**Hand-over after the visit: desktop palletizing robot arm**

The customer supplies handling modules to builders of small desktop machines: dispensers, testers, labelling stations. They want a desktop robot arm with three driven axes and a tool plate that stays level. Builders bolt it into their machines, or stand it free on a table to try it out. They repair it themselves with hand tools. Volume is 200 a year.

What it must do:
- Carry 0.3 kg, tool included. Tools bolt on with three M3 screws in a row, 14 mm apart.
- Reach 360 mm from the turning axis at its longest, and 320 mm with the plate 50 mm above the bench.
- Swing 90° to either side, at 90°/s. Each arm axis moves at 60°/s.
- Work under a shelf 500 mm above the bench. Stand on 200 x 160 mm, plugs not counted. Weigh at most 2.2 kg.
- Put a part back within 1 mm, and find its place again after a knock.
- When bolted down, take a hand's 20 N sideways at the elbow.
- Run an eight-hour shift in a dry room, 10 to 35 °C.

What it connects to:
- Their stock adapter: 12 V, 5 A, plug 5.5 x 2.5.
- The machine's computer, by USB type B.
- Tool leads with a seven-pin GX12 plug. A tool may draw 0.5 A for a pump and 0.2 A for a valve at 12 V, and 1.5 A at 6 V for servos.

The builder provides the guard and an emergency stop that cuts the 12 V. The arm must survive that.

Cost to make: 250 euros at most.

For whoever takes this on: we have a lathe, a small mill, drill presses, filament and resin printers and an electronics bench. Suppliers nearby do sheet metal, castings, injection moulding, extrusions, machined parts and circuit boards.

## Design

**1. What the load asks of the joints**

I plan on 0.15 kg for the upper arm with its rods, 0.08 kg for the forearm group and 0.02 kg for the wrist.
- Shoulder, leaning 80° forward: (0.4 x 0.195 + 0.15 x 0.0975) x 9.81 x sin 80° = 0.895 N m.
- Elbow, forearm level: 0.57 N m for the payload and about 0.12 for the arm, so 0.69 N m.
- Yaw: about 0.06 kg m² at full reach.

**2. Links long enough to pick from the bench**

The low pick sets the length, not the longest reach. With the shoulder at 169 mm and a lean of 80°, 180 mm links get the plate to 319 mm at 50 mm height. I take 195 mm for both links, which gives 354 mm. At the longest, with 146° between the links, reach is 2 x 195 x sin 73° + 30 = 403 mm.

**3. Both arm motors stay at the shoulder**

A 0.28 kg motor at the elbow would add 0.53 N m, and the shoulder would need 1.42 even before it holds the elbow motor's own torque. So the turret carries both motors. One swings the upper arm. The other turns a crank on the same axis, which works the forearm's 44 mm tail through a rod.

A wrist servo could level the plate, but it costs payload and needs control. Two more rods and a bell crank do it without power. Their pins lie at (-17, 20) and (30, 14) from each axis, so the rods keep levers of at least 16 and 19 mm over the whole range.

**4. One belt stage per axis**

The 0.42 N m stepper is too weak to drive the shoulder directly. Planetary gearheads add backlash and cost. GT2 belts, 6 mm wide, from 20 teeth to 120 give 6:1. At 26 N working pull and 38.2 mm radius that is 0.99 N m, with 2.52 N m peak. Yaw has 90 teeth: 0.74 N m, about 12 rad/s² at full reach.

Sliding the arm motors would tighten their belts, but at 48 mm centres only 97° of the small pulley is wrapped. That is 5.4 teeth, and with six needed for full pull the torque falls to 0.89 N m, just short. So the arm motors are fixed, and an idler pushes on each belt's back. Wrap rises to 126°, seven teeth. The yaw belt has 6.6 teeth in mesh already, so that motor slides on slots.

One motor type serves all axes and one pulley shape serves both arm drives, for the cost aim. The 38 mm motor length helps the mass limit.

**5. Finding its place after a knock**

Each motor carries a closed-loop driver that reads a magnet on its rear shaft end. Each axis homes on a microswitch next to a hard stop. With the drivers on the motors, only sixteen wires pass down through the turret.

**6. A hollow yaw pivot that stays together**

Two 6805 bearings share one seat, 10.5 mm between centres. The 20 N knock acts up to 0.283 m above the upper one: 5.7 N m, or about 540 N on each, against a static rating above 2 kN. A wave washer preloads them with 45 N. The hollow spindle has a 19 x 9 mm way, which a six-way plug passes. Below it, a 38 mm cap rim under a 34 mm lip holds the turret in when someone lifts the arm by its links.

**7. Metal clamps metal at the joints**

Plastic creeps under a tight screw. Each M4 axle therefore clamps only metal: bearing inner rings, spacers, a shim at the elbow, and steel sleeves pressed through cheeks and forks. At the shoulder the knock gives 3.9 N m over 29 mm, or 134 N on each F604 bearing; their static load is roughly 350 N. At the elbow, one fork prong alone would see 20 x 37 / 129 = 5.7 MPa.

The M3 rod pins do press on printed bosses, at about 15 MPa. The levelling rods carry only about 5 N, and the drive rod under 30 N when the arm holds its load, but the clamp still relaxes as the plastic creeps. That stays open: if pins show play after warm running, their bosses need steel sleeves too.

**8. Printed, then sized where it fits**

There are 24 different plastic shapes. At 200 arms a year, 24 moulds would not fit the cost aim, nor would machined aluminium. Filament printing needs no moulds, but its hours are still to be costed. PETG rather than PLA, because the motors run hot all shift.

Printing asks for:
- a flat face for the bed on every piece;
- layers that run along the arm and rods;
- bearing seats reamed, or bored in the lid, 0.03 to 0.07 mm under size;
- a turned journal on the spindle;
- one round hole and one slot for each dowel pair, so printed spacing may be 0.4 mm off.

**9. Supply, leads and loss of power**

- Worst draw: three stalled drivers 2.7 A, pump and valve 0.7, servos about 0.83, logic 0.1. That is 4.33 A, or 52 W.
- The turret's leads are tied to the spindle cap and to the tub floor. The loop between takes the twist and lets the lid lift 70 mm.
- Tool leads run through loops on the levelling rods.
- There are no brakes. When the supply is cut the arm falls onto the table or a rubber bumper at the shoulder. A hand may be under it, so a yellow label on the lid warns of the drop, and the manual, still to be written, must demand the builder's guard for table trials too.
- The crank has a notch and the rear plate a hook for a balance band. About 10 N at the crank's 71 mm tip offsets the elbow load. The band is not supplied.

**Making**
- Printed in PETG: all structural pieces, toothed wheels, rods, guides and bushes.
- Made outside: the controller board, two-layer FR4; the footing's two bars, sawn from 12 x 10 mm steel, notched for the USB plug, counterbored and zinc plated.
- Bought: motors, drivers, 20-tooth pulleys, belts, bearings, spacers, sleeves, dowels, inserts, screws, switches, connectors, warning label.

**Assembly**
1. Fit inserts, footing with its feet, controller and sockets to the tub.
2. Fit magnet, driver and pulley to each motor.
3. Press the yaw bearings into the lid. Add switch, warning label, yaw motor, spindle with wheel, washer, cap and belt.
4. Screw on the turret with the far motor and the separate near cheek with the near motor. A straight driver reaches both arm motors' screws this way.
5. Pass the leads down, fit the rear plate with idlers, plug in, close the lid.
6. Put the rear rod's pin through the far cheek, since the pulley will cover its head. Lower upper arm, crank and pulleys between the cheeks with their belts. Press in the sleeves, pass the axle, tighten the belts from behind.
7. Add forearm, bell crank, wrist and rods, then the front plate. Home each axis.

Service needs only hand tools, but a new arm belt means drawing the shoulder axle and lifting the arm out, and a new yaw belt means unplugging the turret's leads and taking the turret off.

**Check against the brief**

| Target | Verdict |
|---|---|
| 0.3 kg payload | Elbow met when held: 0.69 of 0.99 N m. Shoulder not shown: 0.895 of 0.99 rests on planned masses. Weigh the moving parts; if they exceed the plan, lighten the links or widen the belt. Hard acceleration at long reach draws on the peak |
| Reach 360 / 320 mm | Met: 403 / 354 |
| Swing ±90° | Met: -101° to +135° |
| 90 and 60°/s | Motors turn at only 68 and 60 rpm; to be tested loaded |
| Under 500 mm | Met: about 433 with the forearm raised |
| 200 x 160 mm | Met: 177 x 140 with the tool socket, 177 x 160 on the table footing. The turning motors overhang the sides |
| 2.2 kg | To be weighed: by estimate 1.8 kg, and 2.1 with the table footing |
| Level plate, tool screws, connectors | Met: links and levelling rods all 195 mm; three 3.4 mm holes, 14 mm apart; 5.5 x 2.5 socket, USB type B, seven-pin GX12 |
| Within 1 mm; place after a knock | To be tested |
| 20 N at the elbow | To be tested; the near cheek's foot may see about 14 MPa across its layers. If it cracks, its 3.5 mm lap must be thicker |
| Eight-hour shift | To be tested, at 35 °C: PETG softens near 80 °C, so if the motors' seats come close, lower the motor current. Bearings are shielded, not sealed |
| Supply | Met: 52 of 60 W |
| Power cut | To be tested; the arm drops, so park it first. An emergency stop leaves no time for that, so the test must drop it fully loaded from its highest position. If it breaks, or the blow can hurt a hand, it needs brakes |
| Bolted or free | Bolted: met, by four M4 inserts, once the footing is off. Free: limited until braking is tested. At full reach to the side, load and arm would tip the bare base with 1.25 N m against 1.06. So it stands on a footing: two steel bars, 170 x 12 x 10 mm, screwed to the tub's sides, with the rubber feet under them, 0.3 kg in all. (1.55 + 0.3) x 9.81 x 0.079 = 1.43 N m then holds load and arm, which tip with 1.19 over the wider edge. Braking at full reach is still to be tested on it; until then, bolt the arm down beyond about 260 mm with full load |
| Hand-tool repair | Met; pressed bearings and sleeves also take a vice |
| 250 euros | Not costed: parts, print hours and assembly must be priced before release. Printing, belts, one motor type and the shared arm pulley serve it |

design.py (build123d, millimetres) builds the pieces and their assembly, and ends with product, the parts list, where each made piece names the folder of its shop programs. Its other words: bodies: what moves as one, the first standing still; joins: how the copies of a body hold; joints: a tree, each at 0 in the pose drawn; flexible: thin and springy; stops: copies that meet at the end of a range; loops: pins that close a linkage; couples: gears, screws, belts and cables; followers: pushed along until they touch; cables: drawn only; order: each copy with the way it comes from, and how far; show: about six seconds of the product at work; in_place: wound, tied or threaded where it sits; carries: the load of its use; yearly: how many are made in a year; spec: the ratings, loads, sizes and flows of such a product; drives: what moves each axis; tools: tool points with their payload. Part 1 of 3:

FILE: design.py
"""Desktop palletizing arm: three closed-loop steppers, belt drives and parallel rods, printed in PETG."""
import functools
import math

from build123d import *


YAW, LEAN, DROOP = 0, 3, 42  # turret; upper arm forward of upright; forearm below level
YAW_RANGE, LEAN_RANGE, DROOP_RANGE = (-101, 135), (-21, 80), (-11, 75)  # each begins on a stop, just past its home switch

# ---- Linkage
MOTOR_Z, SHOULDER_Z = 121, 169
LINK = 195  # upper arm, forearm and all three rods, pin to pin
CRANK_PIN = 44  # crank and forearm tail
FRONT_PIN, REAR_PIN = (-17, 20), (30, 14)  # levelling pins, from the axis that carries them
GAP = 0.5  # between links that pass each other

# ---- Holes and fits
LAYER = 0.25  # of the printer
LEAD = 0.4  # lead-in of bores, and edge break on the bed
TIGHT = 0.07  # seats are reamed or bored so much under their bearing
STOCK, ROD_STOCK = 0.15, 0.1  # lid and spindle, and the rods, are printed so much fuller on every upright face, for their fits to be cut from
SWELL = 2 * STOCK  # clearance holes in lid and spindle are drawn so much wider, and the yaw switch's bed so much thinner
REAMER_SHORT = 0.5  # a reamer stops so far short of the drill
SLIDE = 0.3  # play of a printed piece in its printed guide
FLOAT = 0.25  # under the second flange of a pair: the axle clamps the inner rings, not the balls
M3_CLEAR, M4_CLEAR = 3.4, 4.5
M3_PIN = 3.2  # holes that place a rod's pin
PILOT_22, PILOT_29 = 1.9, 2.5  # for tapping screws 2.2 and 2.9
INSERT_D, INSERT_L, BENCH_INSERT_D, BENCH_INSERT_L = 4, 5, 5, 6
DOWEL_D, DOWEL_L, DOWEL_HOLE_L = 3, 10, 6.5
DOWEL_PRESS, DOWEL_SLIP = DOWEL_D - 0.03, DOWEL_D + 0.02  # reamed
DOWEL_ROOM, DOWEL_FLOAT = DOWEL_D + 0.1, 0.4  # printed holes and slots; a pair's second dowel may stand so far off along its slot
WIDE_WASHER_T, M4_WASHER_T, M3_WASHER_T = 0.8, 0.8, 0.5

# ---- Bearings: bore, outside, width, inner ring, face of the outer ring
YAW_BEARING = (25, 37, 7, 28.8, 33.2)  # 6805
PIVOT_BEARING = (4, 12, 4, 6.2, 10)  # F604
PIVOT_FLANGE_D, PIVOT_FLANGE_T = 13.5, 1
ROD_BEARING = (3, 13, 5, 6.2, 10.4)  # 633
PIVOT_SEAT = PIVOT_BEARING[1] - TIGHT
FLANGE_ROOM = PIVOT_FLANGE_D + 0.4
ROD_SEAT = ROD_BEARING[1] - 0.03  # reamed
ROD_BOSS_D, ROD_BOSS_H = 6.4, 3  # bosses that bear on an inner ring only
# Each M4 axle clamps metal only: inner rings, spacers between them, and steel sleeves that are pressed through the forks
SLEEVE_BORE, SLEEVE_D, SHORT_SLEEVE, LONG_SLEEVE, SHIM_T = 4.1, 6, 4, 6, 0.5
SLEEVE_SEAT = SLEEVE_D - 0.03  # reamed
SPACER_BORE, SPACER_D, SHORT_SPACER, HUB_SPACER, LONG_SPACER = 4.3, 8, 5, 6, 25
SPACER_ROOM = SPACER_D + SLIDE  # bores that keep a spacer in line until its axle is in
KEEPER_D = 12  # faces that keep a rod from sliding off its bearing
WAVE_ID, WAVE_OD, WAVE_T, WAVE_H = 24.7, 29.6, 0.4, 1.5  # 2.6 high when free: it preloads the yaw bearings with 45 N

# ---- Base
BASE_L, BASE_W, BASE_R, RIM_H = 174, 140, 12, 6  # lid and bottom rim
TUB_L, TUB_W, TUB_R, TUB_H = 166, 132, 8, 66
RUBBER_D, RUBBER_H, STAND = 10, 3, 1.2  # rubber feet, and how far they lift the tub
TUB_WALL, TUB_FLOOR = 2.4, STAND + 3
FEET = [(x, y) for x in (-79, 79) for y in (-75, 75)]  # under the footing's bars
BENCH_HOLES = [(x, y) for x in (-72, 72) for y in (-53, 53)]
FOOTING_L, FOOTING_W, FOOTING_H, FOOTING_SINK = 170, 10, 12, 4  # two steel bars along the base's sides, for use on a table; their screws' heads are sunk
FOOTING_SCREWS = [(x, y) for x in (-70, 70) for y in (-BASE_W / 2, BASE_W / 2)]
LID_T = 6
LID_Z = TUB_H + LID_T
LABEL_L, LABEL_W, LABEL_T, LABEL_X = 60, 26, 0.2, -60  # in front of the turret: warns that the arm drops without power
LID_SCREWS = [(x, y) for x in (-73, 73) for y in (-58, 58)]
LID_PEGS, PEG_H = [(-77, -52), (70, 52)], 4  # unevenly placed: turned round, the lid stands on both
CORNER_BLOCK = (16, 18)
VENT_W, VENT_PITCH, VENT_COUNT, VENT_Y, VENT_Z = 3, 8, 5, 33, (13, 56)
USB_X, USB_WINDOW = -12, (16, 15)
JACK_AT, ROCKER_AT, TOOL_PORT_AT = (-33, 45), (33, 45), (33, 20)  # y and z on the rear wall
PEDESTAL_Z, PEDESTAL_LIP = 85, 3
PEDESTAL_FRONT, PEDESTAL_REAR, PEDESTAL_SIDE, PEDESTAL_FACET, PEDESTAL_BLEND = 37, 22, 34, 15, 5
BLOCK_X, BLOCK_SIDE, BLOCK_H = 52, 29, 6  # stiffens the lid over the yaw motor
YAW_BEARING_Z = (PEDESTAL_Z - YAW_BEARING[2], TUB_H + 1.5)  # both in one seat, the lower on its lip

# ---- Belt drives: GT2, 6 wide
PITCH, BELT_W, BELT_BACK, BELT_LAND = 2, 6, 0.376, 0.254
BELT_TOOTH = [(0.216, 0.706), (0.481, 0.471), (0.68, 0)]
GROOVE_DEPTH, GROOVE_MOUTH, GROOVE_FLOOR = 0.75, 1.3, 0.9
MOTOR_TEETH, ARM_TEETH, YAW_TEETH = 20, 120, 90
BELT_PULL, FULL_MESH = 26, 6  # working pull in newtons, with so many teeth in mesh
ARM_BELT_TEETH, YAW_BELT_TEETH = 130, 105
YAW_MOTOR_X, YAW_BELT_Z = 44.3, 89.5
# The yaw motor slides to tighten its belt: its screws press wide washers through wave washers, and the two behind the pulley lock it.
TENSION, WIDE_WASHER_D, YAW_MOTOR_SEAT = 0.6, 9, 4.5
# The arm motors are fixed. A screw in the rear plate pushes an idler into the back of each belt, which also wraps it further round the motor's pulley.
IDLER_X, IDLER_Z = 14.6, 4.5  # from the motor's shaft, with the belt taut
IDLER_TRAVEL, TENSION_SCREW_L = 2.4, 12  # it backs off so far to put the belt on
YOKE_NOSE, YOKE_BACK, YOKE_HALF, YOKE_H = 3.5, 9.5, 5.5, 6.5
YOKE_BEVEL = 1  # of its top edges, which keeps its guide clear of the rear plate's upper screws
SMALL_HUB_D, SMALL_HUB_L, SMALL_FLANGE_T, SMALL_FACE = 16, 7, 1, 7
SMALL_MIDDLE = SMALL_HUB_L + SMALL_FLANGE_T + SMALL_FACE / 2

# ---- Motors (NEMA 17) and their drivers
MOTOR_S, MOTOR_L, MOTOR_CORNER, MOTOR_CAPS = 42.3, 38, 4.5, (7, 9)
MOTOR_SCREWS = [(x, y) for x in (-15.5, 15.5) for y in (-15.5, 15.5)]
MOTOR_PILOT, MOTOR_THREAD = 22, 11
SHAFT_D, SHAFT_L, SHAFT_FLAT, SHAFT_REAR = 5, 24, 15, 35.5
FLAT_DEPTH, SET_SCREW_L = 0.5, 5
MOTOR_TORQUE, ROTOR_D = 0.42, 22
DRIVER_S, DRIVER_GAP, PCB_T = 40, 2, 1.6
DRIVER_FACE = MOTOR_L + DRIVER_GAP + PCB_T
XH_PITCH, XH_W, XH_H, XH_MATED = 2.5, 5.8, 7, 9.8  # JST XH
PH_PITCH, MOTOR_SOCKET_Z, MOTOR_SOCKET_H, MOTOR_PLUG_H = 2, 33.5, 3, 7  # JST PH on the motor
COIL_SOCKET_AT, LEAD_SOCKET_AT = 14.5, 19.5  # from the driver's middle to the back of each socket

# ---- Turret
FLOOR_Z, FLOOR_T, LAP_T = 95, 7, 3.5
WHEEL_T, WHEEL_WEB = 9, 3
SPINDLE_D, SPINDLE_FLANGE_D, SPINDLE_TOP = YAW_BEARING[0] - 0.01, 46.7, FLOOR_Z - WHEEL_WEB
WAY, WAY_R = (19, 9), 1.5  # the wires' way down the spindle, which a six-way plug passes
WHEEL_SCREWS = [(x, y) for x in (-13, 13) for y in (-14, 14)]
WHEEL_DOWELS = [(-19, 0), (19, 0)]
CAP_D, CAP_T, CAP_Z, NOSE_D = 31, 5, YAW_BEARING_Z[1] - WAVE_H, WAVE_ID - 0.2
CAP_RIM_D = 38  # wider than the lip of the yaw bearings' seat
CAP_SCREWS, CAP_NUT_SINK = [(0, -9), (0, 9)], 6  # two bolts right through the spindle
CHEEK_HALF, CHEEK_IN, CHEEK_OUT = 23.5, 26.5, 32
CHEEK_TOP, CHEEK_CREST, CHEEK_KNEE = 15, 7, -2
LAP_FRONT, LAP_Y = 18, 9  # the near cheek's foot, let into the floor
HEAD_SINK, MOTOR_HEAD_SINK, WASHER_ROOM = 2.5, 2.25, 7.4  # head of the rear rod's pin; heads and washers of the motor screws
BEAK_X, BEAK_TOP, LUG_X, LUG_TOP, LUG_W, LUG_CORNER = 34, 104, 37, 105, 7, 2
PLATE_T, PLATE_H = 3, 30
REAR_T = 10  # the rear plate holds the idlers' screws and nuts
PLATE_SCREWS = [(y, z) for y in (-(CHEEK_IN + CHEEK_OUT) / 2, (CHEEK_IN + CHEEK_OUT) / 2) for z in (-9.5, 9.5)]
RIB_T, RIB_TOP, RIB_HALF = 5, -5, 18.8  # inside the rear plate: full width under the idlers, full height between them
HOOK_Y, HOOK_T, HOOK_REACH, HOOK_SCREWS = -13, 6, 38, (-5, 7)

# ---- Arm
PULLEY_IN, PULLEY_T = 19.5, 6.5
PULLEY_OUT = PULLEY_IN + PULLEY_T
BELT_Y = PULLEY_IN + PULLEY_T / 2
WINDOW_R, WINDOW_ANGLE, CRANK_CLOCK = (16, 30.5), 38, -15  # the pulley's four windows; their turn against the crank
HUB_SCREW_R, HUB_DOWEL_R, HUB_SINK = 11.5, 10.5, 3.25
ARM_HALF, ARM_BACK, ARM_TOP, FORK_HALF, FORK_Z = 12.5, 12.5, 10, 7, 158
ARM_FRONT = [(-11.5, LINK + ARM_TOP), (-13, FORK_Z), (-18.5, 68), (-17.5, 30), (-15.5, -6)]
ARM_WINDOWS, ARM_WINDOW_W = [(38, 53), (59, 73), (79, 96), (99, 115), (118, 132), (137, 150)], 15
FOOT_R = 15.5
HEEL_R = 26  # meets the shoulder's home switch and stop
CRANK_IN, CRANK_HUB_R, CRANK_TIP, CRANK_TIP_R = ARM_HALF + GAP, 15, 71, 5.5
FOOT_SINK = ARM_HALF - CRANK_IN + HUB_SPACER  # the foot's bearing lies this far under the near face
FOOT_SEAT = FOOT_SINK + PIVOT_BEARING[2] + 2 * REAMER_SHORT  # depth of its seat, with the reamer's run-out
SPIGOT_D, SPIGOT_L = 17.4, 2  # keeps the crank on the foot until the axle is in
FORE_HALF, FORE_BOSS_R, FORE_TAIL_R, TAIL_FACE, TAIL_STEP = 5.5, 12.5, 8, 4.5, 19
FORE_ROOT, FORE_TIP = (-12, 14), (-187, 8)  # place and half depth at the deepest and the slimmest section
FORE_WINDOW_X, FORE_WINDOW_L, FORE_WINDOW_PITCH, FORE_WINDOW_COUNT, FORE_CHORD = -176, 15, 19.8, 8, 5.5
FORE_BEVEL, FORE_WINDOW_BEVEL = 1.2, 1
BED_DIAGONAL = 45
BELL_IN, BELL_T, BELL_HUB_R, BELL_TIP_R, BELL_PIN_SINK = 14, 6, 10.5, 6.5, 1.5
BELL_OUT = BELL_IN + BELL_T
ROD_T, ROD_EYE, DRIVE_ROD_W, LEVEL_ROD_W = 7.5, 21.5, 12, 11
ROD_KNEE, ROD_FOOT = (-26, 12), 2  # the levelling rods' crank, from the upper pin; offset at the lower pin
ROD_LOOPS, LOOP_L, LOOP_W, LOOP_H = (-160, -44), 8, 14, 8  # guides for a tool's hose and wires
DRIVE_ROD_Y, FRONT_ROD_Y, REAR_ROD_Y = -TAIL_FACE - GAP, BELL_OUT + GAP, CHEEK_OUT + GAP  # inner faces
WRIST_HALF, WRIST_LOW, WRIST_HIGH, WRIST_FRONT, WRIST_BACK = 12.5, -9, 5, -20, 6
PAD_X, PAD_HALF, PAD_TOP, PAD_HOLE_X, PAD_HOLE_PITCH = (-37, -23), 24, -1.5, -30, 14
HORN_R = 7
AXLE_SINK = LONG_SLEEVE - SHORT_SLEEVE  # of the shoulder axle's head and the wrist axle's nut

# ---- Home switches: 13 x 6 lever microswitch
SWITCH_L, SWITCH_H, SWITCH_T, SWITCH_FOOT, SWITCH_HOLES = 12.8, 6.5, 5.8, 1.5, (-3.25, 3.25)
SWITCH_TAGS, SWITCH_TAG_L = (-5.08, 0, 5.08), 3.5
LEVER_HINGE, LEVER_L, LEVER_LIFT, LEVER_W = (-5.4, 5.3), 10.8, 12.5, 3.2
LEVER_PRESSED, SWITCH_SET = 6.1, 0.5  # the lever's tip with the link on its stop (it trips at 6.4 and ends at 5.8); slots set it
WEB_T, SWITCH_GRIP = 5.5, 4.5  # each switch sits on the web that is also its stop; what its screws clamp of that
POST_X, POST_T, POST_TOP, POST_W, POST_FOOT, POST_HOLE = -30.5, 9, 98, 10.5, 14, (-44, 52)  # as seen from the turret on its stop
FINGER_TOP, YAW_SWITCH_Z, SHOULDER_SWITCH_AT, ELBOW_SWITCH_AT = 151, 91.5, (3, 141), (16, -11.2)
BUMPER_AT = (-17, -4, FINGER_TOP - 0.5)  # catches the unpowered upper arm just beyond its range

# ---- Controller
BOARD_L, BOARD_W, BOARD_AT = 110, 60, (-11, 33, 11.4)
BOARD_HOLES = [(x, y) for x in (-51, 51) for y in (-26, 26)]
BOARD_PROPS = [(-15, -16), (11, 25), (25, -8)]
DRIVER_SOCKETS = [(6, -24), (-15, -24), (-36, -24)]  # yaw, shoulder, elbow
SWITCH_SOCKETS = [(18, 5), (18, -4), (18, -13)]
POWER_SOCKET, TOOL_SOCKET = (19, 19), (37, 21)
VH_PITCH, VH_PIN, VH_BASE, VH_H, VH_MATED = 3.96, 1.14, 3.2, 10.9, 16.5  # JST VH: the supply's plug fits no other socket
USB_AT = (USB_X - BOARD_AT[0], BOARD_W / 2 + 1.5)  # the socket's mouth

# ---- Wiring
WIRE_D, POWER_WIRE_D, CORD_D = 1.2, 1.5, 3.5
BUNDLE = 1.35  # from wire to wire where they lie together
PLUG_END, JACK_TAGS, JACK_TAG_END, ROCKER_TAGS, ROCKER_TAG_END = 43, (0, -4, 4), -18.5, (0, 7), -20
JACK_PANEL, JACK_NUT_H = 2, 4.3  # the socket's nut as it is sold
GX_THREAD, GX_FRONT, GX_BACK, GX_CUP, GX_BORE, GX_PIN_D, GX_NUT_T = 12, 9.5, 6.5, 3.5, 9.6, 0.8, 2  # GX12 panel socket for the tool's lead
GX_PIN_CIRCLE, GX_PANEL = 5.4, 2  # its nut is sold on a panel so thick
TIE_D, TIE_FLAT, TIE_Z, SADDLE_AT = 8.6, 1.5, 55, (-50, -22, 10.5)  # the turret's wires are tied to the cap and to the floor
TIE_X = WAY[0] / 2 - TIE_FLAT


# ======== Helpers
def at_angle(r, angle):
    return r * math.cos(math.radians(angle)), r * math.sin(math.radians(angle))


def side(y):
    """The plane of the linkage at y: its sketches are in x and z, and extrude toward -y."""
    return Plane.XZ.offset(-y)


def facing(point, way):
    return Location(Plane(origin=point, z_dir=way))


def swung(x, z, angle=0):
    return Pos(x, 0, z) * Rot(0, -angle, 0)


def block(xs, ys, zs, mode=Mode.ADD):
    with Locations((sum(xs) / 2, sum(ys) / 2, sum(zs) / 2)):
        Box(abs(xs[1] - xs[0]), abs(ys[1] - ys[0]), abs(zs[1] - zs[0]), mode=mode)


def peg(start, way, length, d, end_d=None, mode=Mode.ADD):
    """A cylinder or cone from start along way."""
    with Locations(facing(start, way)):
        if end_d:
            Cone(d / 2, end_d / 2, length, align=(Align.CENTER, Align.CENTER, Align.MIN), mode=mode)
        else:
            Cylinder(d / 2, length, align=(Align.CENTER, Align.CENTER, Align.MIN), mode=mode)


def bore(mouth, way, depth, d, lead=0, both=False):
    """A hole from its mouth along way, with a lead-in there, or at both ends."""
    peg(mouth, way, depth, d, mode=Mode.SUBTRACT)
    if lead:
        peg(mouth, way, lead, d + 2 * lead, d, mode=Mode.SUBTRACT)
    if both:
        peg(Vector(mouth) + Vector(way) * depth, -Vector(way), lead, d + 2 * lead, d, mode=Mode.SUBTRACT)


def dowel_slot(mouth, toward, depth):
    """Upward from its mouth, with a lead-in. It points toward the pair's first dowel, so that its flanks still take the torque."""
    plane = Plane(origin=mouth, x_dir=Vector(*toward) - Vector(*mouth[:2]), z_dir=UP)
    for width, length, taper in ((DOWEL_ROOM, depth, 0), (DOWEL_ROOM + 2 * LEAD, LEAD, 45)):
        with BuildSketch(plane) as slot:
            SlotCenterToCenter(2 * DOWEL_FLOAT, width)
        extrude(slot.sketch, amount=length, taper=taper, mode=Mode.SUBTRACT)


def rim_edges(part, axis):
    """The outer edges of a plate's two faces."""
    faces = part.faces().sort_by(axis)
    return faces[0].outer_wire().edges() + faces[-1].outer_wire().edges()


def tapered_arm(a, ra, b, rb):
    """In a sketch: two circles and the tangents between them."""
    heading = math.degrees(math.atan2(b[1] - a[1], b[0] - a[0]))
    spread = math.degrees(math.acos((ra - rb) / math.dist(a, b)))
    corners = [(a, ra, -spread), (b, rb, -spread), (b, rb, spread), (a, ra, spread)]
    Polygon(*[Vector(c) + Vector(at_angle(r, heading + turn)) for c, r, turn in corners], align=None)
    for centre, r in ((a, ra), (b, rb)):
        with Locations(centre):
            Circle(r)


def pitch_radius(teeth):
    return teeth * PITCH / (2 * math.pi)


def tip_radius(teeth):
    return pitch_radius(teeth) - BELT_LAND


def toothed_disc(teeth):
    """A GT2 pulley's section, with a groove on the x axis."""
    flank = [(-0.7 * GROOVE_DEPTH, 0.6 * GROOVE_FLOOR), (0, GROOVE_MOUTH / 2), (0.5, GROOVE_MOUTH / 2)]
    with BuildSketch() as groove:
        with BuildLine():
            sides = Polyline(*flank, *[(x, -y) for x, y in reversed(flank)])
            ThreePointArc(sides @ 1, (-GROOVE_DEPTH, 0), sides @ 0)
        make_face()
    with BuildSketch() as disc:
        Circle(tip_radius(teeth))
        with PolarLocations(tip_radius(teeth), teeth):
            add(groove.sketch, mode=Mode.SUBTRACT)
    return disc.sketch


def belt_course(wheels):
    """For each wheel, the heading at which the belt leaves it and the angle of wrap. An idler on the belt's back has a negative radius."""
    headings = [math.degrees(math.atan2(b[1] - a[1], b[0] - a[0]) + math.asin((ra - rb) / math.dist(a, b)))
                for (a, ra), (b, rb) in zip(wheels, wheels[1:] + wheels[:1])]
    return [(leave, (leave - headings[k - 1]) % math.copysign(360, wheels[k][1])) for k, leave in enumerate(headings)]


def belt_torque(wheels):
    """What a belt passes to its wheel for good, in N m."""
    in_mesh = MOTOR_TEETH * belt_course(wheels)[1][1] / 360
    return round(BELT_PULL * min(1, in_mesh / FULL_MESH) * wheels[0][1] / 1000, 2)


def peak_torque(wheel_teeth):
    return round(MOTOR_TORQUE * wheel_teeth / MOTOR_TEETH, 2)


def bridge_steps(floor, across, d):
    """Behind a pocket that opens to the printer's bed: a slot, then a square, so that no bead round the hole is laid in the air."""
    with Locations(floor):
        block((-across / 2, across / 2), (-d / 2, d / 2), (0, LAYER), Mode.SUBTRACT)
        block((-d / 2, d / 2), (-d / 2, d / 2), (0, 2 * LAYER), Mode.SUBTRACT)


def switch_slots(bed, thick, grip=SWITCH_GRIP):
    """Two slots through the web under a switch, each with a recess for the head of an M1.6 screw."""
    with Locations(*[bed * Pos(x, 0, 0) for x in SWITCH_HOLES]):
        for half, under in ((0.95, 0), (1.85, grip)):
            block((-half, half), (-half - SWITCH_SET, half + SWITCH_SET), (-thick, -under), Mode.SUBTRACT)


def wire_way(more=0):
    with BuildSketch() as way:
        RectangleRounded(WAY[0] + more, WAY[1] + more, WAY_R + more / 2)
    return way.sketch


def yoke_section(play=0):
    """Across an idler's yoke, about the tension screw; with play, across its guide."""
    half, high = YOKE_HALF + play / 2, YOKE_H / 2 + play
    flank = [(half, -YOKE_H / 2), (half, high - YOKE_BEVEL), (half - YOKE_BEVEL, high)]
    return flank + [(-y, z) for y, z in reversed(flank)]


def hub_holes(clock):
    """Places of the two screws and the two dowels that fix an arm pulley."""
    return [at_angle(HUB_SCREW_R, clock + a) for a in (90, 270)], [at_angle(HUB_DOWEL_R, clock + a) for a in (45, 225)]


# ======== Places worked out from the sizes
UP, DOWN, NEAR, FAR, FRONT, REAR = (0, 0, 1), (0, 0, -1), (0, -1, 0), (0, 1, 0), (-1, 0, 0), (1, 0, 0)
ELBOW_AT = Vector(0, SHOULDER_Z) + Vector(at_angle(LINK, 90 + LEAN))
WRIST_AT = ELBOW_AT - Vector(at_angle(LINK, DROOP))
TURRET = Rot(0, 0, YAW)
SHOULDER = TURRET * swung(0, SHOULDER_Z)
UPPER_ARM = SHOULDER * swung(0, 0, LEAN)
CRANK = SHOULDER * swung(0, 0, DROOP)
ELBOW = TURRET * swung(ELBOW_AT.X, ELBOW_AT.Y)
FOREARM = ELBOW * swung(0, 0, DROOP)
WRIST = TURRET * swung(WRIST_AT.X, WRIST_AT.Y)
CRANK_EYE, TAIL_EYE = CRANK * swung(CRANK_PIN, 0), FOREARM * swung(CRANK_PIN, 0)
CHEEK_EYE, BELL_REAR_EYE = SHOULDER * swung(*REAR_PIN), ELBOW * swung(*REAR_PIN)
BELL_FRONT_EYE, HORN_EYE = ELBOW * swung(*FRONT_PIN), WRIST * swung(*FRONT_PIN)
MOTORS = [  # yaw, shoulder, elbow
    Pos(YAW_MOTOR_X, 0, TUB_H) * Rot(0, 0, 180),
    TURRET * Location(Plane((0, CHEEK_OUT, MOTOR_Z), x_dir=UP, z_dir=NEAR)),
    TURRET * Location(Plane((0, -CHEEK_OUT, MOTOR_Z), x_dir=REAR, z_dir=FAR))]
ROTORS = [motor * Rot(0, 0, 180 / MOTOR_TEETH) for motor in MOTORS]
SMALL_PULLEYS = [ROTORS[0] * Pos(0, 0, YAW_BELT_Z - TUB_H - SMALL_MIDDLE)] + [
    rotor * Pos(0, 0, CHEEK_OUT - BELT_Y + SMALL_MIDDLE) * Rot(0, 180, 0) for rotor in ROTORS[1:]]
SET_SCREWS = [Pos(0, 0, SMALL_HUB_L / 2) * facing(Vector(way) * (tip + SET_SCREW_L), way)  # the second bears on the shaft's flat
              for way, tip in ((REAR, SHAFT_D / 2), (FAR, SHAFT_D / 2 - FLAT_DEPTH))]
ARM_PULLEYS = [UPPER_ARM * Location(Plane((0, PULLEY_IN, 0), x_dir=REAR, z_dir=FAR)),
               CRANK * swung(0, 0, CRANK_CLOCK) * Location(side(-PULLEY_IN))]
YAW_WHEELS = [((YAW_MOTOR_X, 0), pitch_radius(YAW_TEETH)), ((0, 0), pitch_radius(MOTOR_TEETH))]  # centres and radii, in the belt's plane
ARM_WHEELS = [((SHOULDER_Z - MOTOR_Z, 0), pitch_radius(ARM_TEETH)), YAW_WHEELS[1], ((IDLER_Z, -IDLER_X), -ROD_BEARING[1] / 2 - BELT_BACK)]
IDLERS = [TURRET * Pos(IDLER_X, y, MOTOR_Z + IDLER_Z) for y in (BELT_Y, -BELT_Y)]
TENSION_NUTS = [facing((REAR_T - PLATE_T, y, IDLER_Z), FRONT) for y in (BELT_Y, -BELT_Y)]  # in the rear plate
TURRET_AT_STOP = Rot(0, 0, YAW_RANGE[0])
CRANK_FLANK = math.degrees(math.asin((CRANK_HUB_R - CRANK_TIP_R) / CRANK_TIP))
CRANK_AT_STOP = swung(0, SHOULDER_Z, DROOP_RANGE[0] + CRANK_FLANK) * Pos(0, 0, -CRANK_HUB_R)  # x runs along its underside
YAW_BED = TURRET_AT_STOP * Location(Plane((POST_X, CHEEK_OUT + LEVER_PRESSED, YAW_SWITCH_Z), x_dir=DOWN, z_dir=FRONT))
SHOULDER_BED = Location(Plane((-LEVER_PRESSED, *SHOULDER_SWITCH_AT), x_dir=UP, z_dir=FAR))
ELBOW_BED = CRANK_AT_STOP * Location(Plane((*ELBOW_SWITCH_AT, -LEVER_PRESSED), x_dir=REAR, z_dir=NEAR))
SWITCH_BEDS = [YAW_BED, TURRET * SHOULDER_BED, TURRET * ELBOW_BED]
SWITCHES = [YAW_BED * Pos(0, 0, SWITCH_T) * Rot(0, 180, 0), *SWITCH_BEDS[1:]]  # the yaw switch lies on its other side
YAW_SEATS = [MOTORS[0] * Pos(x, y, YAW_MOTOR_SEAT) for x, y in MOTOR_SCREWS]  # the first two lie behind the pulley
ARM_SEATS = [motor * Pos(x, y, CHEEK_OUT - CHEEK_IN - MOTOR_HEAD_SINK) for motor in MOTORS[1:] for x, y in MOTOR_SCREWS]
FAR_SCREWS, FAR_DOWELS = ([(x, -z) for x, z in places] for places in hub_holes(0))
LEVEL_ROD_SEATS = [((0, 0, ROD_T), DOWN), ((-LINK, 0, ROD_T), DOWN)]
DRIVE_ROD_SEATS = [((0, 0, ROD_T), DOWN), ((-LINK, 0, 0), UP)]  # forearm and crank lie on opposite sides of it
FRONT_PLATE, REAR_PLATE = TURRET * Pos(-CHEEK_HALF, 0, MOTOR_Z), TURRET * Pos(CHEEK_HALF, 0, MOTOR_Z)
FOOTING_SEATS = [facing((x, y, RUBBER_H + FOOTING_H / 2), FAR if y > 0 else NEAR) for x, y in FOOTING_SCREWS]  # on the tub's sides
BOARD = Pos(*BOARD_AT)
JACK = Location(Plane((TUB_L / 2, *JACK_AT), x_dir=FAR, z_dir=REAR))
ROCKER = Location(Plane((TUB_L / 2, *ROCKER_AT), x_dir=FAR, z_dir=REAR))
TOOL_PORT = Location(Plane((TUB_L / 2 - TUB_WALL, *TOOL_PORT_AT), x_dir=FAR, z_dir=REAR))
GX_PINS = [at_angle(GX_PIN_CIRCLE / 2, angle) for angle in (120, 180, 240)] + [(0, 0)] + [at_angle(GX_PIN_CIRCLE / 2, angle) for angle in (60, 0, 300)]
COIL_SOCKET = Location(Plane((0, -COIL_SOCKET_AT, -DRIVER_FACE - XH_W / 2), x_dir=FRONT, z_dir=NEAR))  # on a motor
LEAD_SOCKET = Location(Plane((LEAD_SOCKET_AT, 0, -DRIVER_FACE - XH_W / 2), x_dir=NEAR, z_dir=REAR))
MOTOR_SOCKET = Location(Plane((0, -MOTOR_S / 2, -MOTOR_SOCKET_Z), x_dir=FRONT, z_dir=NEAR))


def point(place, x=0, y=0, z=0):
    return (place * Pos(x, y, z)).position


def direction(place, way):
    return point(place, *way) - point(place)


# ======== Printed pieces
def make_tub():
    with BuildPart() as tub:
        with BuildSketch(Plane.XY.offset(STAND)):
            RectangleRounded(BASE_L, BASE_W, BASE_R)
        extrude(amount=RIM_H)
        fillet(tub.edges().group_by(Axis.Z)[-1], 1.5)
        chamfer(tub.edges().group_by(Axis.Z)[0], LEAD)
        with BuildSketch(Plane.XY.offset(TUB_H)):
            RectangleRounded(TUB_L, TUB_W, TUB_R)
        extrude(amount=STAND + RIM_H - TUB_H)
        with BuildSketch(Plane.XY.offset(TUB_FLOOR)) as room:
            Rectangle(TUB_L - 2 * TUB_WALL, TUB_W - 2 * TUB_WALL)
            with GridLocations(TUB_L - CORNER_BLOCK[0], TUB_W - CORNER_BLOCK[1], 2, 2):
                Rectangle(*CORNER_BLOCK, mode=Mode.SUBTRACT)
            fillet(room.vertices(), 3)
        extrude(amount=TUB_H, mode=Mode.SUBTRACT)
        for x, y in LID_SCREWS:
            bore((x, y, TUB_H), DOWN, INSERT_L, INSERT_D, LEAD)
            bore((x, y, TUB_H), DOWN, INSERT_L + 4, M3_CLEAR)
        for x, y in BENCH_HOLES:  # M4 from below, to bolt it to a bench or rail carriage
            bore((x, y, STAND), UP, BENCH_INSERT_L, BENCH_INSERT_D, LEAD)
            bore((x, y, STAND), UP, BENCH_INSERT_L + 6, M4_CLEAR)
        with Locations(*FOOTING_SEATS):  # pads for the footing's bars, flush with the rim
            block((-4.5, 4.5), (-4.5, 4.5), (-5, 0))
        with Locations(*FOOTING_SEATS):
            bore((0, 0, 0), DOWN, INSERT_L, INSERT_D, LEAD)
            bore((0, 0, 0), DOWN, INSERT_L + 4, M3_CLEAR)
        for x, y in LID_PEGS:
            peg((x, y, TUB_H), UP, PEG_H, 4, 3)
        for wall_x, middles in ((-TUB_L / 2, (-VENT_Y, VENT_Y)), (TUB_L / 2, (0,))):  # the rear group lets the air out
            with BuildSketch(Plane.YZ.offset(wall_x)):
                with Locations(*[(y, sum(VENT_Z) / 2) for y in middles]):
                    with GridLocations(VENT_PITCH, 0, VENT_COUNT, 1):
                        SlotOverall(VENT_Z[1] - VENT_Z[0], VENT_W, rotation=90)
            extrude(amount=TUB_WALL, both=True, mode=Mode.SUBTRACT)
        with BuildSketch(side(TUB_W / 2)):
            with Locations((USB_X, BOARD_AT[2] + USB_WINDOW[1] / 2)):
                Rectangle(*USB_WINDOW)
        extrude(amount=TUB_WALL, mode=Mode.SUBTRACT)
        with BuildSketch(Plane.YZ.offset(TUB_L / 2)):
            with Locations(JACK_AT):  # M12 barrel socket with two flats
                Circle(6.1)
                Rectangle(13, 11.2, mode=Mode.INTERSECT)
            with Locations(ROCKER_AT):  # 21 x 15 rocker switch
                Rectangle(19.4, 13)
            with Locations(TOOL_PORT_AT):
                Circle(GX_THREAD / 2 + 0.1)
        extrude(amount=-TUB_WALL, mode=Mode.SUBTRACT)
        for x, y in BOARD_HOLES + BOARD_PROPS:
            peg((BOARD_AT[0] + x, BOARD_AT[1] + y, TUB_FLOOR), UP, BOARD_AT[2] - TUB_FLOOR, 8, 6.5)
        for x, y in BOARD_HOLES:
            bore(point(BOARD, x, y), DOWN, 8.5, PILOT_29, LEAD)
        with Locations(SADDLE_AT):  # a bridge for the cable tie
            peg((0, -2, 0), FAR, 4, TIE_D)
            block((-TIE_D, TIE_D), (-2, 2), (-TIE_FLAT, TIE_D), Mode.SUBTRACT)
            for ys in ((-5, -2), (2, 5)):
                block((-4.5, 4.5), ys, (TUB_FLOOR - SADDLE_AT[2], -TIE_FLAT))
    return tub.part


def make_lid():
    top, (_, outside, _, _, ring_face) = PEDESTAL_Z - TUB_H, YAW_BEARING

    def pedestal(inset):
        front, half, cut = PEDESTAL_FRONT - inset, PEDESTAL_SIDE - inset, PEDESTAL_FACET - inset * (2 - math.sqrt(2))
        half_outline = [(PEDESTAL_REAR, half), (cut - front, half), (-front, half - cut)]
        return half_outline + [(x, -y) for x, y in reversed(half_outline)]

    with BuildPart() as lid:
        with BuildSketch():
            RectangleRounded(BASE_L, BASE_W, BASE_R)
        extrude(amount=LID_T)
        fillet(lid.edges().group_by(Axis.Z)[-1], 2.5)
        chamfer(lid.edges().group_by(Axis.Z)[0], LEAD)
        # post that stops the turret either way and carries the yaw switch; the turret's corners swing inside it
        with BuildSketch(Plane(TURRET_AT_STOP * Pos(POST_X + STOCK, CHEEK_OUT, 0) * Location(Plane.YZ))):
            Polygon((0, LID_T + BLOCK_H), (POST_FOOT, LID_T + BLOCK_H), (POST_W, POST_TOP - TUB_H), (0, POST_TOP - TUB_H), align=None)
        extrude(amount=POST_T)
        bore((0, 0, LID_T), UP, POST_TOP, 2 * (math.hypot(CHEEK_HALF, CHEEK_OUT) + GAP) + SWELL)
        switch_slots(Pos(0, 0, -TUB_H) * YAW_BED, POST_T + STOCK, SWITCH_GRIP - STOCK)
        bore(point(TURRET_AT_STOP, *POST_HOLE), UP, LID_T, 9.5, 0.8, both=True)  # the switch's plug passes here
        for z, inset in ((LID_T, 0), (LID_T + PEDESTAL_LIP, 0), (top, top - LID_T - PEDESTAL_LIP)):
            with BuildSketch(Plane.XY.offset(z)) as section:
                Polygon(*pedestal(inset), align=None)
                fillet([v for v in section.vertices() if v.X < 0], PEDESTAL_BLEND)
        loft(ruled=True)
        block((PEDESTAL_REAR - 5, BLOCK_X), (-BLOCK_SIDE, BLOCK_SIDE), (LID_T, LID_T + BLOCK_H))
        # one seat for two 6805 bearings
        bore((0, 0, top), DOWN, PEDESTAL_Z - YAW_BEARING_Z[1], outside - TIGHT, LEAD)
        bore((0, 0, 0), UP, top, ring_face + 0.8)
        # NEMA 17 face of the yaw motor, slotted
        with BuildSketch():
            with Locations((YAW_MOTOR_X, 0)):
                SlotCenterToCenter(2 * TENSION, MOTOR_PILOT + SLIDE + SWELL)
                with Locations(*MOTOR_SCREWS):
                    SlotCenterToCenter(2 * TENSION, M3_CLEAR + SWELL)
        extrude(amount=top, mode=Mode.SUBTRACT)
        with BuildSketch(Plane.XY.offset(YAW_MOTOR_SEAT)):
            with Locations(*[(YAW_MOTOR_X + x, y) for x, y in MOTOR_SCREWS]):
                SlotCenterToCenter(2 * TENSION, WIDE_WASHER_D + SLIDE + SWELL)
        extrude(amount=top, mode=Mode.SUBTRACT)
        for x, y in LID_SCREWS:
            bore((x, y, LID_T), DOWN, LID_T, M3_CLEAR + SWELL)
        for x, y in LID_PEGS:
            peg((x, y, 0), UP, PEG_H + GAP, 4 + SLIDE + SWELL, 3 + SWELL, mode=Mode.SUBTRACT)
    return lid.part


def printed_ring(inside, outside, length):
    with BuildPart() as hoop:
        peg((0, 0, 0), UP, length, outside)
        Hole(inside / 2)
        chamfer(hoop.edges().filter_by(GeomType.CIRCLE), 0.3)
    return hoop.part


def make_bearing_spacer():
    """Between the outer rings of the yaw bearings."""
    upper, lower = YAW_BEARING_Z
    return printed_ring(YAW_BEARING[4], YAW_BEARING[1] - LEAD, upper - lower - YAW_BEARING[2])


def make_yaw_wheel():
    """The toothed ring under the turret; its web is clamped between the turret's floor and the spindle's flange."""
    with BuildPart() as wheel:
        extrude(toothed_disc(YAW_TEETH), amount=WHEEL_T, dir=DOWN)
        bore((0, 0, -WHEEL_T), UP, WHEEL_T - WHEEL_WEB, SPINDLE_FLANGE_D + SWELL + 0.2, LEAD)
        extrude(wire_way(), amount=WHEEL_WEB, dir=DOWN, mode=Mode.SUBTRACT)
        for x, y in WHEEL_SCREWS:
            bore((x, y, 0), DOWN, WHEEL_WEB, M3_CLEAR)
        front, rear = WHEEL_DOWELS
        bore((*rear, -WHEEL_WEB), UP, WHEEL_WEB, DOWEL_ROOM, LEAD)
        dowel_slot((*front, -WHEEL_WEB), rear, WHEEL_WEB)
    return wheel.part


def make_spindle():
    """Pushes into the two 6805 bearings."""
    flange, length, journal = WHEEL_T - WHEEL_WEB, SPINDLE_TOP - CAP_Z, SPINDLE_TOP - YAW_BEARING_Z[1] - LEAD
    nut_flats = 5.7 + SWELL
    with BuildPart() as spindle:
        peg((0, 0, 0), DOWN, flange, SPINDLE_FLANGE_D)
        chamfer(spindle.edges().group_by(Axis.Z)[-1], LEAD)
        peg((0, 0, 0), DOWN, SPINDLE_TOP - PEDESTAL_Z, YAW_BEARING[3])
        peg((0, 0, 0), DOWN, journal, SPINDLE_D)
        peg((0, 0, -journal), DOWN, LEAD, SPINDLE_D, NOSE_D)
        peg((0, 0, 0), DOWN, length, NOSE_D)  # centres the wave washer
        extrude(wire_way(SWELL), amount=length, dir=DOWN, mode=Mode.SUBTRACT)
        for places, d in ((WHEEL_SCREWS, INSERT_D), (WHEEL_DOWELS, DOWEL_PRESS)):
            for x, y in places:
                bore((x, y, 0), DOWN, flange, d, LEAD)
        with BuildSketch():
            with Locations(*CAP_SCREWS):
                RegularPolygon(nut_flats / 2, 6, major_radius=False)
        extrude(amount=-CAP_NUT_SINK, mode=Mode.SUBTRACT)
        for x, y in CAP_SCREWS:
            bore((x, y, 0), DOWN, length, M3_CLEAR + SWELL)
            bridge_steps(Pos(x, y, -CAP_NUT_SINK) * Rot(180, 0, 90), nut_flats, M3_CLEAR + SWELL)
    return spindle.part


def make_spindle_cap():
    """Holds the wave washer; its rim runs clear under the lid and keeps a lifted turret in it; the turret's wires are tied to its tongue."""
    tongue = CAP_Z - TIE_Z + 1.5
    with BuildPart() as cap:
        peg((0, 0, 0), DOWN, CAP_T, CAP_RIM_D)
        chamfer(cap.edges().group_by(Axis.Z)[-1], (CAP_RIM_D - CAP_D) / 2)
        peg((TIE_X, 0, 0), DOWN, tongue, TIE_D)
        peg((TIE_X, 0, -tongue), DOWN, 1, TIE_D, TIE_D + 1.6)
        peg((TIE_X, 0, -tongue - 1), DOWN, 1, TIE_D + 1.6)
        extrude(wire_way(), amount=CAP_T, dir=DOWN, mode=Mode.SUBTRACT)
        block((0, TIE_X + TIE_FLAT), (-TIE_D, TIE_D), (-CAP_T - tongue, -CAP_T), Mode.SUBTRACT)
        with Locations(*CAP_SCREWS):
            Hole(M3_CLEAR / 2)
    return cap.part


def cheek_outline(foot, horn):
    """A cheek about the shoulder axis; the far one carries the rear rod's fixed pin on a horn."""
    x, z = REAR_PIN
    back = [(CHEEK_HALF, z - 16), (x + 7, z - 3), (x + 7, z + 3), (x + 3, z + 7), (x - 4, z + 7), (CHEEK_CREST + 4, CHEEK_TOP)] if horn else [
        (CHEEK_HALF, CHEEK_KNEE), (CHEEK_CREST, CHEEK_TOP)]
    return [(-CHEEK_HALF, foot), (CHEEK_HALF, foot), *back, (-CHEEK_CREST, CHEEK_TOP), (-CHEEK_HALF, CHEEK_KNEE)]


def cheek(sign, foot):
    """The far (1) or near (-1) cheek about the shoulder axis, with a NEMA 17 face."""
    inner, outer, out = sign * CHEEK_IN, sign * CHEEK_OUT, (0, sign, 0)
    motor, thick = MOTOR_Z - SHOULDER_Z, CHEEK_OUT - CHEEK_IN
    with BuildPart() as plate:
        with BuildSketch(side(inner)):
            Polygon(*cheek_outline(foot, sign > 0), align=None)
        extrude(amount=thick, dir=out)
        chamfer([e for e in plate.faces().sort_by(Axis.Y)[-1 if sign > 0 else 0].edges() if e.center().Z > foot + 1], 0.5)
        bore((0, outer, 0), (0, -sign, 0), thick, SLEEVE_SEAT, LEAD)
        with BuildSketch(side(inner)):
            with Locations((0, motor)):
                Circle((MOTOR_PILOT + SLIDE) / 2)
                with Locations(*MOTOR_SCREWS):
                    Circle(M3_CLEAR / 2)
        extrude(amount=thick, dir=out, mode=Mode.SUBTRACT)
        with BuildSketch(Plane.YZ):  # groove in which the idler's yoke slides
            wall, low = sign * (BELT_Y + YOKE_HALF + SLIDE / 2), motor + IDLER_Z - YOKE_H / 2
            high = low + YOKE_H + SLIDE - YOKE_BEVEL
            Polygon(*[(inner, low), (wall, low), (wall, high), (inner, high + abs(wall - inner))][::sign], align=None)
        extrude(amount=CHEEK_HALF, mode=Mode.SUBTRACT)
        for y, z in PLATE_SCREWS:
            for way in (-1, 1) if y * sign > 0 else ():
                bore((way * CHEEK_HALF, y, motor + z), (-way, 0, 0), 7.2, PILOT_22)
    return plate.part


def motor_pockets(sign, motor):
    """Room in a cheek, and in the floor before it, for the motor's screw heads and washers."""
    with BuildPart() as pockets:
        with BuildSketch(side(sign * (CHEEK_IN + MOTOR_HEAD_SINK))):
            with Locations(*[(x, motor + z) for x, z in MOTOR_SCREWS]):
                Circle(WASHER_ROOM / 2)
        extrude(amount=MOTOR_HEAD_SINK + 4, dir=(0, -sign, 0))
    return pockets.part


def make_turret():
    shoulder = SHOULDER_Z - FLOOR_Z
    beak, lug = BEAK_TOP - FLOOR_Z, LUG_TOP - FLOOR_Z
    with BuildPart() as turret:
        with BuildSketch(side(0)):
            Polygon((3 - BEAK_X, 0), (CHEEK_HALF, 0), (CHEEK_HALF, FLOOR_T), (2 - CHEEK_HALF, FLOOR_T), (-CHEEK_HALF, beak),
                    (5 - BEAK_X, beak), (-BEAK_X, beak - 5), (-BEAK_X, 3), align=None)
        extrude(amount=CHEEK_OUT - LUG_W, both=True)
        for y in (CHEEK_OUT, LUG_W - CHEEK_OUT):  # the far lug meets the yaw switch and its post
            with BuildSketch(side(y)):
                Polygon((-LUG_X, 0), (CHEEK_HALF, 0), (CHEEK_HALF, FLOOR_T), (-CHEEK_HALF, FLOOR_T), (-CHEEK_HALF, lug),
                        (4 - LUG_X, lug), (-LUG_X, lug - 4), align=None)
            extrude(amount=LUG_W)
        with BuildSketch():
            with Locations(((CHEEK_HALF - LUG_X) / 2, 0)):
                Rectangle(CHEEK_HALF + LUG_X, 2 * CHEEK_OUT)
            chamfer(vertices().group_by(Axis.X)[0], LUG_CORNER)
        extrude(amount=lug, mode=Mode.INTERSECT)
        with Locations((0, 0, shoulder)):
            add(cheek(1, FLOOR_T - shoulder))
        add(motor_pockets(1, MOTOR_Z - FLOOR_Z), mode=Mode.SUBTRACT)
        bore((0, CHEEK_OUT, shoulder), NEAR, AXLE_SINK, 8.4)
        bore((0, CHEEK_OUT - AXLE_SINK, shoulder), NEAR, LEAD, SLEEVE_SEAT, LEAD)
        with BuildSketch(side(CHEEK_IN)):  # holds the pin's hexagon head behind the pulley
            with Locations((REAR_PIN[0], shoulder + REAR_PIN[1])):
                RegularPolygon(2.85, 6, major_radius=False, rotation=30)
        extrude(amount=HEAD_SINK, dir=FAR, mode=Mode.SUBTRACT)
        bore((REAR_PIN[0], CHEEK_IN, shoulder + REAR_PIN[1]), FAR, CHEEK_OUT - CHEEK_IN, M3_PIN)
        # bed of the near cheek
        block((-CHEEK_HALF - 0.15, CHEEK_HALF), (-CHEEK_OUT, 0.15 - CHEEK_IN), (FLOOR_T - LAP_T, lug), Mode.SUBTRACT)
        block((-LAP_FRONT - 0.15, CHEEK_HALF), (-CHEEK_IN, 0.15 - LAP_Y), (FLOOR_T - LAP_T, lug), Mode.SUBTRACT)
        extrude(wire_way(), amount=FLOOR_T, dir=UP, mode=Mode.SUBTRACT)
        chamfer([e for e in turret.edges() if e.center().Z == FLOOR_T and abs(e.center().X) <= WAY[0] / 2 and abs(e.center().Y) <= WAY[1] / 2], 3)
        for x, y in WHEEL_SCREWS:
            bore((x, y, 0), UP, FLOOR_T, M3_CLEAR)
        front, rear = WHEEL_DOWELS
        bore((*rear, 0), UP, FLOOR_T, DOWEL_ROOM, LEAD)
        dowel_slot((*front, 0), rear, FLOOR_T)
    return turret.part


def make_near_cheek():
    """Apart from the turret, so that a straight driver reaches both motors' screws."""
    foot = FLOOR_Z + FLOOR_T - LAP_T - SHOULDER_Z
    with BuildPart() as near:
        add(cheek(-1, foot))
        block((-LAP_FRONT, CHEEK_HALF), (-CHEEK_IN, -LAP_Y), (foot, foot + LAP_T))
        add(motor_pockets(-1, MOTOR_Z - SHOULDER_Z), mode=Mode.SUBTRACT)
        for x, y in WHEEL_SCREWS:
            if y < 0:
                bore((x, y, foot), UP, LAP_T, M3_CLEAR)
    return near.part

def cover_plate(thick):
    """Toward the rear, or toward the front if thick is negative."""
    with BuildPart() as plate:
        with BuildSketch(Plane.YZ):
            RectangleRounded(2 * CHEEK_OUT, PLATE_H, 1)
            with Locations(*PLATE_SCREWS):
                Circle(1.2, mode=Mode.SUBTRACT)
        extrude(amount=thick)
        chamfer(plate.faces().sort_by(Axis.X)[-1 if thick > 0 else 0].outer_wire().edges(), LEAD)
    return plate.part


def make_front_plate():
    return cover_plate(-PLATE_T)


def make_rear_plate():
    """Ties the cheeks behind and carries the hook."""
    here, top = Pos(-CHEEK_HALF, 0, -MOTOR_Z), PLATE_H / 2
    under_heel, over_hub, finger = SHOULDER_Z - HEEL_R - 1.5 - MOTOR_Z, SMALL_HUB_D / 2 + 2.5, FINGER_TOP - MOTOR_Z
    bumper = point(here, *BUMPER_AT)
    nose = [(bumper.X - RUBBER_D / 2 - 1.5, z) for z in (finger, finger - 10)]
    near, far = ELBOW_SWITCH_AT[1], SHOULDER_SWITCH_AT[0]
    with BuildPart() as plate:
        add(cover_plate(REAR_T))
        for half, high in ((CHEEK_IN - SLIDE, RIB_TOP), (RIB_HALF, top)):
            block((-RIB_T, 0), (-half, half), (-top, high))
        with BuildSketch(side(far)):  # deep web: reaches under the upper arm's heel, and stops it
            Polygon((REAR_T, under_heel), (-CHEEK_HALF, under_heel), (-CHEEK_HALF, finger), *nose, (-RIB_T, -10), (REAR_T, -10), align=None)
        extrude(amount=WEB_T)
        with BuildSketch(side(near)):  # broad web beside it: both carry the bumper
            Polygon((REAR_T, finger), *nose, (nose[1][0] + 13, over_hub), (REAR_T, over_hub), align=None)
        extrude(amount=far - WEB_T - near, dir=FAR)
        block((-1, REAR_T), (-RIB_HALF, near), (over_hub, finger + 5))  # stops the crank
        with Locations(here * CRANK_AT_STOP):
            block((0, CRANK_PIN), (-RIB_HALF, near), (0, 10), Mode.SUBTRACT)
        bore(bumper, UP, RUBBER_H, RUBBER_D + SLIDE)
        switch_slots(here * SHOULDER_BED, far - near)
        switch_slots(here * ELBOW_BED, far - WEB_T - near)
        for nut in TENSION_NUTS:
            with BuildSketch(Plane.YZ.offset(-RIB_T)):
                with Locations((nut.position.Y, IDLER_Z)):
                    Polygon(*yoke_section(SLIDE), align=None)
            extrude(amount=RIB_T + IDLER_X + YOKE_BACK + IDLER_TRAVEL - CHEEK_HALF, dir=REAR, mode=Mode.SUBTRACT)
            with BuildSketch(Plane(nut)):
                RegularPolygon(2.85, 6, major_radius=False)
            extrude(amount=REAR_T - PLATE_T, mode=Mode.SUBTRACT)
            bore(nut.position, REAR, PLATE_T, M3_CLEAR)
        for z in HOOK_SCREWS:
            bore((REAR_T - PLATE_T, HOOK_Y, z), REAR, PLATE_T, 2.4)
            bore((-RIB_T, HOOK_Y, z), REAR, RIB_T + REAR_T - PLATE_T, 5)
    return plate.part


def make_idler_yoke():
    """Carries a 633 bearing on a dowel, between pads that touch its inner ring only; the tension screw bears on its back."""
    _, outside, width, _, _ = ROD_BEARING
    throat, pad = outside / 2 + GAP, 2.5
    with BuildPart() as yoke:
        with BuildSketch() as plan:
            with Locations((-YOKE_NOSE, 0)):
                Rectangle(YOKE_NOSE + YOKE_BACK, 2 * YOKE_HALF, align=(Align.MIN, Align.CENTER))
            chamfer(plan.vertices(), LEAD)
            Rectangle(2 * throat, width + 0.2, mode=Mode.SUBTRACT)
            with Locations((pad, 0)):
                Rectangle(throat - pad, BELT_W + 2 * GAP, align=(Align.MIN, Align.CENTER), mode=Mode.SUBTRACT)
        extrude(amount=YOKE_H / 2, both=True)
        with BuildSketch(Plane.YZ):
            Polygon(*yoke_section(), align=None)
        extrude(amount=YOKE_BACK, both=True, mode=Mode.INTERSECT)
        bore((0, -YOKE_HALF, 0), FAR, 2 * YOKE_HALF, DOWEL_PRESS, LEAD, both=True)
    return yoke.part


def make_lower_hook():
    """Anchor for a balance band from the crank's tip."""
    r = HOOK_REACH
    with BuildPart() as hook:
        with BuildSketch(side(0)) as outline:
            Polygon((0, -9), (10, -9), (18, -6), (r - 6.5, -6), (r - 6.5, -13.5), (r, -13.5), (r, -2), (r - 3, 1), (20, 1), (10, 11), (0, 11), align=None)
            fillet([v for v in outline.vertices() if v.X > 5], 1)
        extrude(amount=HOOK_T / 2, both=True)
        for z in HOOK_SCREWS:
            bore((0, 0, z), REAR, 8, PILOT_22, 0.3)
    return hook.part


@functools.cache
def make_arm_pulley():
    screws, (first, second) = hub_holes(0)
    with BuildPart() as pulley:
        extrude(toothed_disc(ARM_TEETH), amount=PULLEY_T, dir=UP)
        with BuildSketch() as window:
            Circle(WINDOW_R[1])
            Circle(WINDOW_R[0], mode=Mode.SUBTRACT)
            Polygon((0, 0), at_angle(40, -WINDOW_ANGLE / 2), at_angle(40, WINDOW_ANGLE / 2), align=None, mode=Mode.INTERSECT)
            fillet(window.vertices(), 0.6)
        cutter = extrude(amount=PULLEY_T, mode=Mode.PRIVATE)
        with PolarLocations(0, 4):
            add(cutter, mode=Mode.SUBTRACT)
        # seat of an F604 bearing
        bore((0, 0, PULLEY_T), DOWN, PIVOT_FLANGE_T, FLANGE_ROOM)
        bore((0, 0, PULLEY_T - PIVOT_FLANGE_T), DOWN, PULLEY_T - PIVOT_FLANGE_T, PIVOT_SEAT, 0.3, both=True)
        for x, y in screws:
            bore((x, y, PULLEY_T), DOWN, HUB_SINK, 6)
            bore((x, y, PULLEY_T), DOWN, PULLEY_T, 3.1)
        bore((*first, 0), UP, PULLEY_T, DOWEL_SLIP, LEAD)
        dowel_slot((*second, 0), first, PULLEY_T)
    return pulley.part


def make_crank():
    thick, sink = PULLEY_IN - CRANK_IN, PIVOT_FLANGE_T + FLOAT
    screws, dowels = hub_holes(CRANK_CLOCK)
    with BuildPart() as crank:
        with BuildSketch(side(-CRANK_IN)) as outline:
            tapered_arm((0, 0), CRANK_HUB_R, (CRANK_TIP, 0), CRANK_TIP_R)
            with Locations(Location((CRANK_TIP - 0.5, 0.5), 120) * Location((6, 0))):  # notch for a balance band
                SlotCenterToCenter(12, 4.2, mode=Mode.SUBTRACT)
            fillet([v for v in outline.vertices() if CRANK_PIN < v.X < CRANK_TIP and v.Y > CRANK_TIP_R - 1], 0.8)
        extrude(amount=thick)
        chamfer(rim_edges(crank, Axis.Y), 0.6)
        # spigot, and the seat of an F604 bearing
        peg((0, -CRANK_IN, 0), FAR, SPIGOT_L - LEAD, SPIGOT_D)
        peg((0, SPIGOT_L - LEAD - CRANK_IN, 0), FAR, LEAD, SPIGOT_D, SPIGOT_D - 2 * LEAD)
        bore((0, SPIGOT_L - CRANK_IN, 0), NEAR, SPIGOT_L + sink, FLANGE_ROOM)
        bore((0, -CRANK_IN - sink, 0), NEAR, thick - sink, PIVOT_SEAT, 0.3, both=True)
        bore((CRANK_PIN, -PULLEY_IN, 0), FAR, thick, M3_PIN, LEAD)
        for x, z in screws:
            bore((x, -PULLEY_IN, z), FAR, thick, PILOT_29, LEAD)
        for x, z in dowels:
            bore((x, -PULLEY_IN, z), FAR, DOWEL_HOLE_L, DOWEL_PRESS, LEAD)
    return crank.part


def make_upper_arm():
    foot = [(-FOOT_R, -6), (-7, -FOOT_R), (7, -FOOT_R), (ARM_BACK, 5.5 - FOOT_R)]
    with BuildPart() as arm:
        with BuildSketch(side(0)) as outline:
            Polygon(*ARM_FRONT, *foot[1:], (ARM_BACK, LINK + ARM_TOP), align=None)
            fillet(outline.vertices().group_by(Axis.Y)[-1], 4)
        extrude(amount=ARM_HALF, both=True)
        chamfer(rim_edges(arm, Axis.Y), 0.8)
        with BuildSketch(side(PULLEY_IN)):  # boss that carries the far pulley
            Polygon(*foot, *[(x, -z) for x, z in reversed(foot)], align=None)
        extrude(amount=PULLEY_IN - ARM_HALF + 1)
        with BuildSketch(side(ARM_HALF)):  # heel
            face = -90 - LEAN_RANGE[0]  # plumb when it meets its stop
            Polygon(at_angle(12, face), at_angle(HEEL_R, face), (ARM_BACK, -math.sqrt(HEEL_R ** 2 - ARM_BACK ** 2)), foot[-1], align=None)
        extrude(amount=ARM_HALF - SHOULDER_SWITCH_AT[0] + WEB_T - GAP)
        with BuildSketch(Plane.YZ):
            for low, high in ARM_WINDOWS:
                with Locations((0, (low + high) / 2)):
                    RectangleRounded(ARM_WINDOW_W, high - low, 1)
            with Locations((0, FORK_Z)):
                RectangleRounded(2 * FORK_HALF, 2 * (LINK - FORK_Z), 1, align=(Align.CENTER, Align.MIN))
        extrude(amount=25, both=True, mode=Mode.SUBTRACT)
        bore((0, -ARM_HALF, LINK), FAR, 2 * ARM_HALF, SLEEVE_SEAT, LEAD, both=True)
        # stepped bore for the crank's spigot, an F604 bearing and the long spacer, with a teardrop roof as it lies on the printer
        sink = FOOT_SINK + PIVOT_FLANGE_T + FLOAT
        for d, depth in ((SPIGOT_D + 2 * SLIDE, SPIGOT_L), (FLANGE_ROOM, sink), (PIVOT_SEAT, FOOT_SEAT), (SPACER_ROOM, ARM_HALF + PULLEY_IN)):
            with BuildSketch(side(-ARM_HALF)):
                Circle(d / 2)
                Rectangle(d / 2, d / 2, rotation=135, align=(Align.MIN, Align.MIN))
            extrude(amount=depth, dir=FAR, mode=Mode.SUBTRACT)
        bore((0, sink - ARM_HALF, 0), FAR, 0.3, PIVOT_SEAT, 0.3)
        peg((0, FOOT_SEAT - ARM_HALF, 0), FAR, (PIVOT_SEAT - SPACER_ROOM) / 2, PIVOT_SEAT, SPACER_ROOM, Mode.SUBTRACT)
        bore((0, PULLEY_IN, 0), NEAR, LEAD, SPACER_ROOM, LEAD)
        for x, z in FAR_SCREWS:
            bore((x, PULLEY_IN, z), NEAR, 8, PILOT_29, LEAD)
        for x, z in FAR_DOWELS:
            bore((x, PULLEY_IN, z), NEAR, DOWEL_HOLE_L, DOWEL_PRESS, LEAD)
    return arm.part


def make_hub_guide():
    """Keeps the spacer between upper arm and crank in line."""
    return printed_ring(SPACER_ROOM, FLANGE_ROOM - SLIDE, HUB_SPACER - 2 * GAP)


def make_spacer_guide():
    """Keeps a short spacer in line, between two F604 bearings in one seat."""
    return printed_ring(SPACER_ROOM, PIVOT_BEARING[1] - SLIDE, SHORT_SPACER - 2 * GAP)
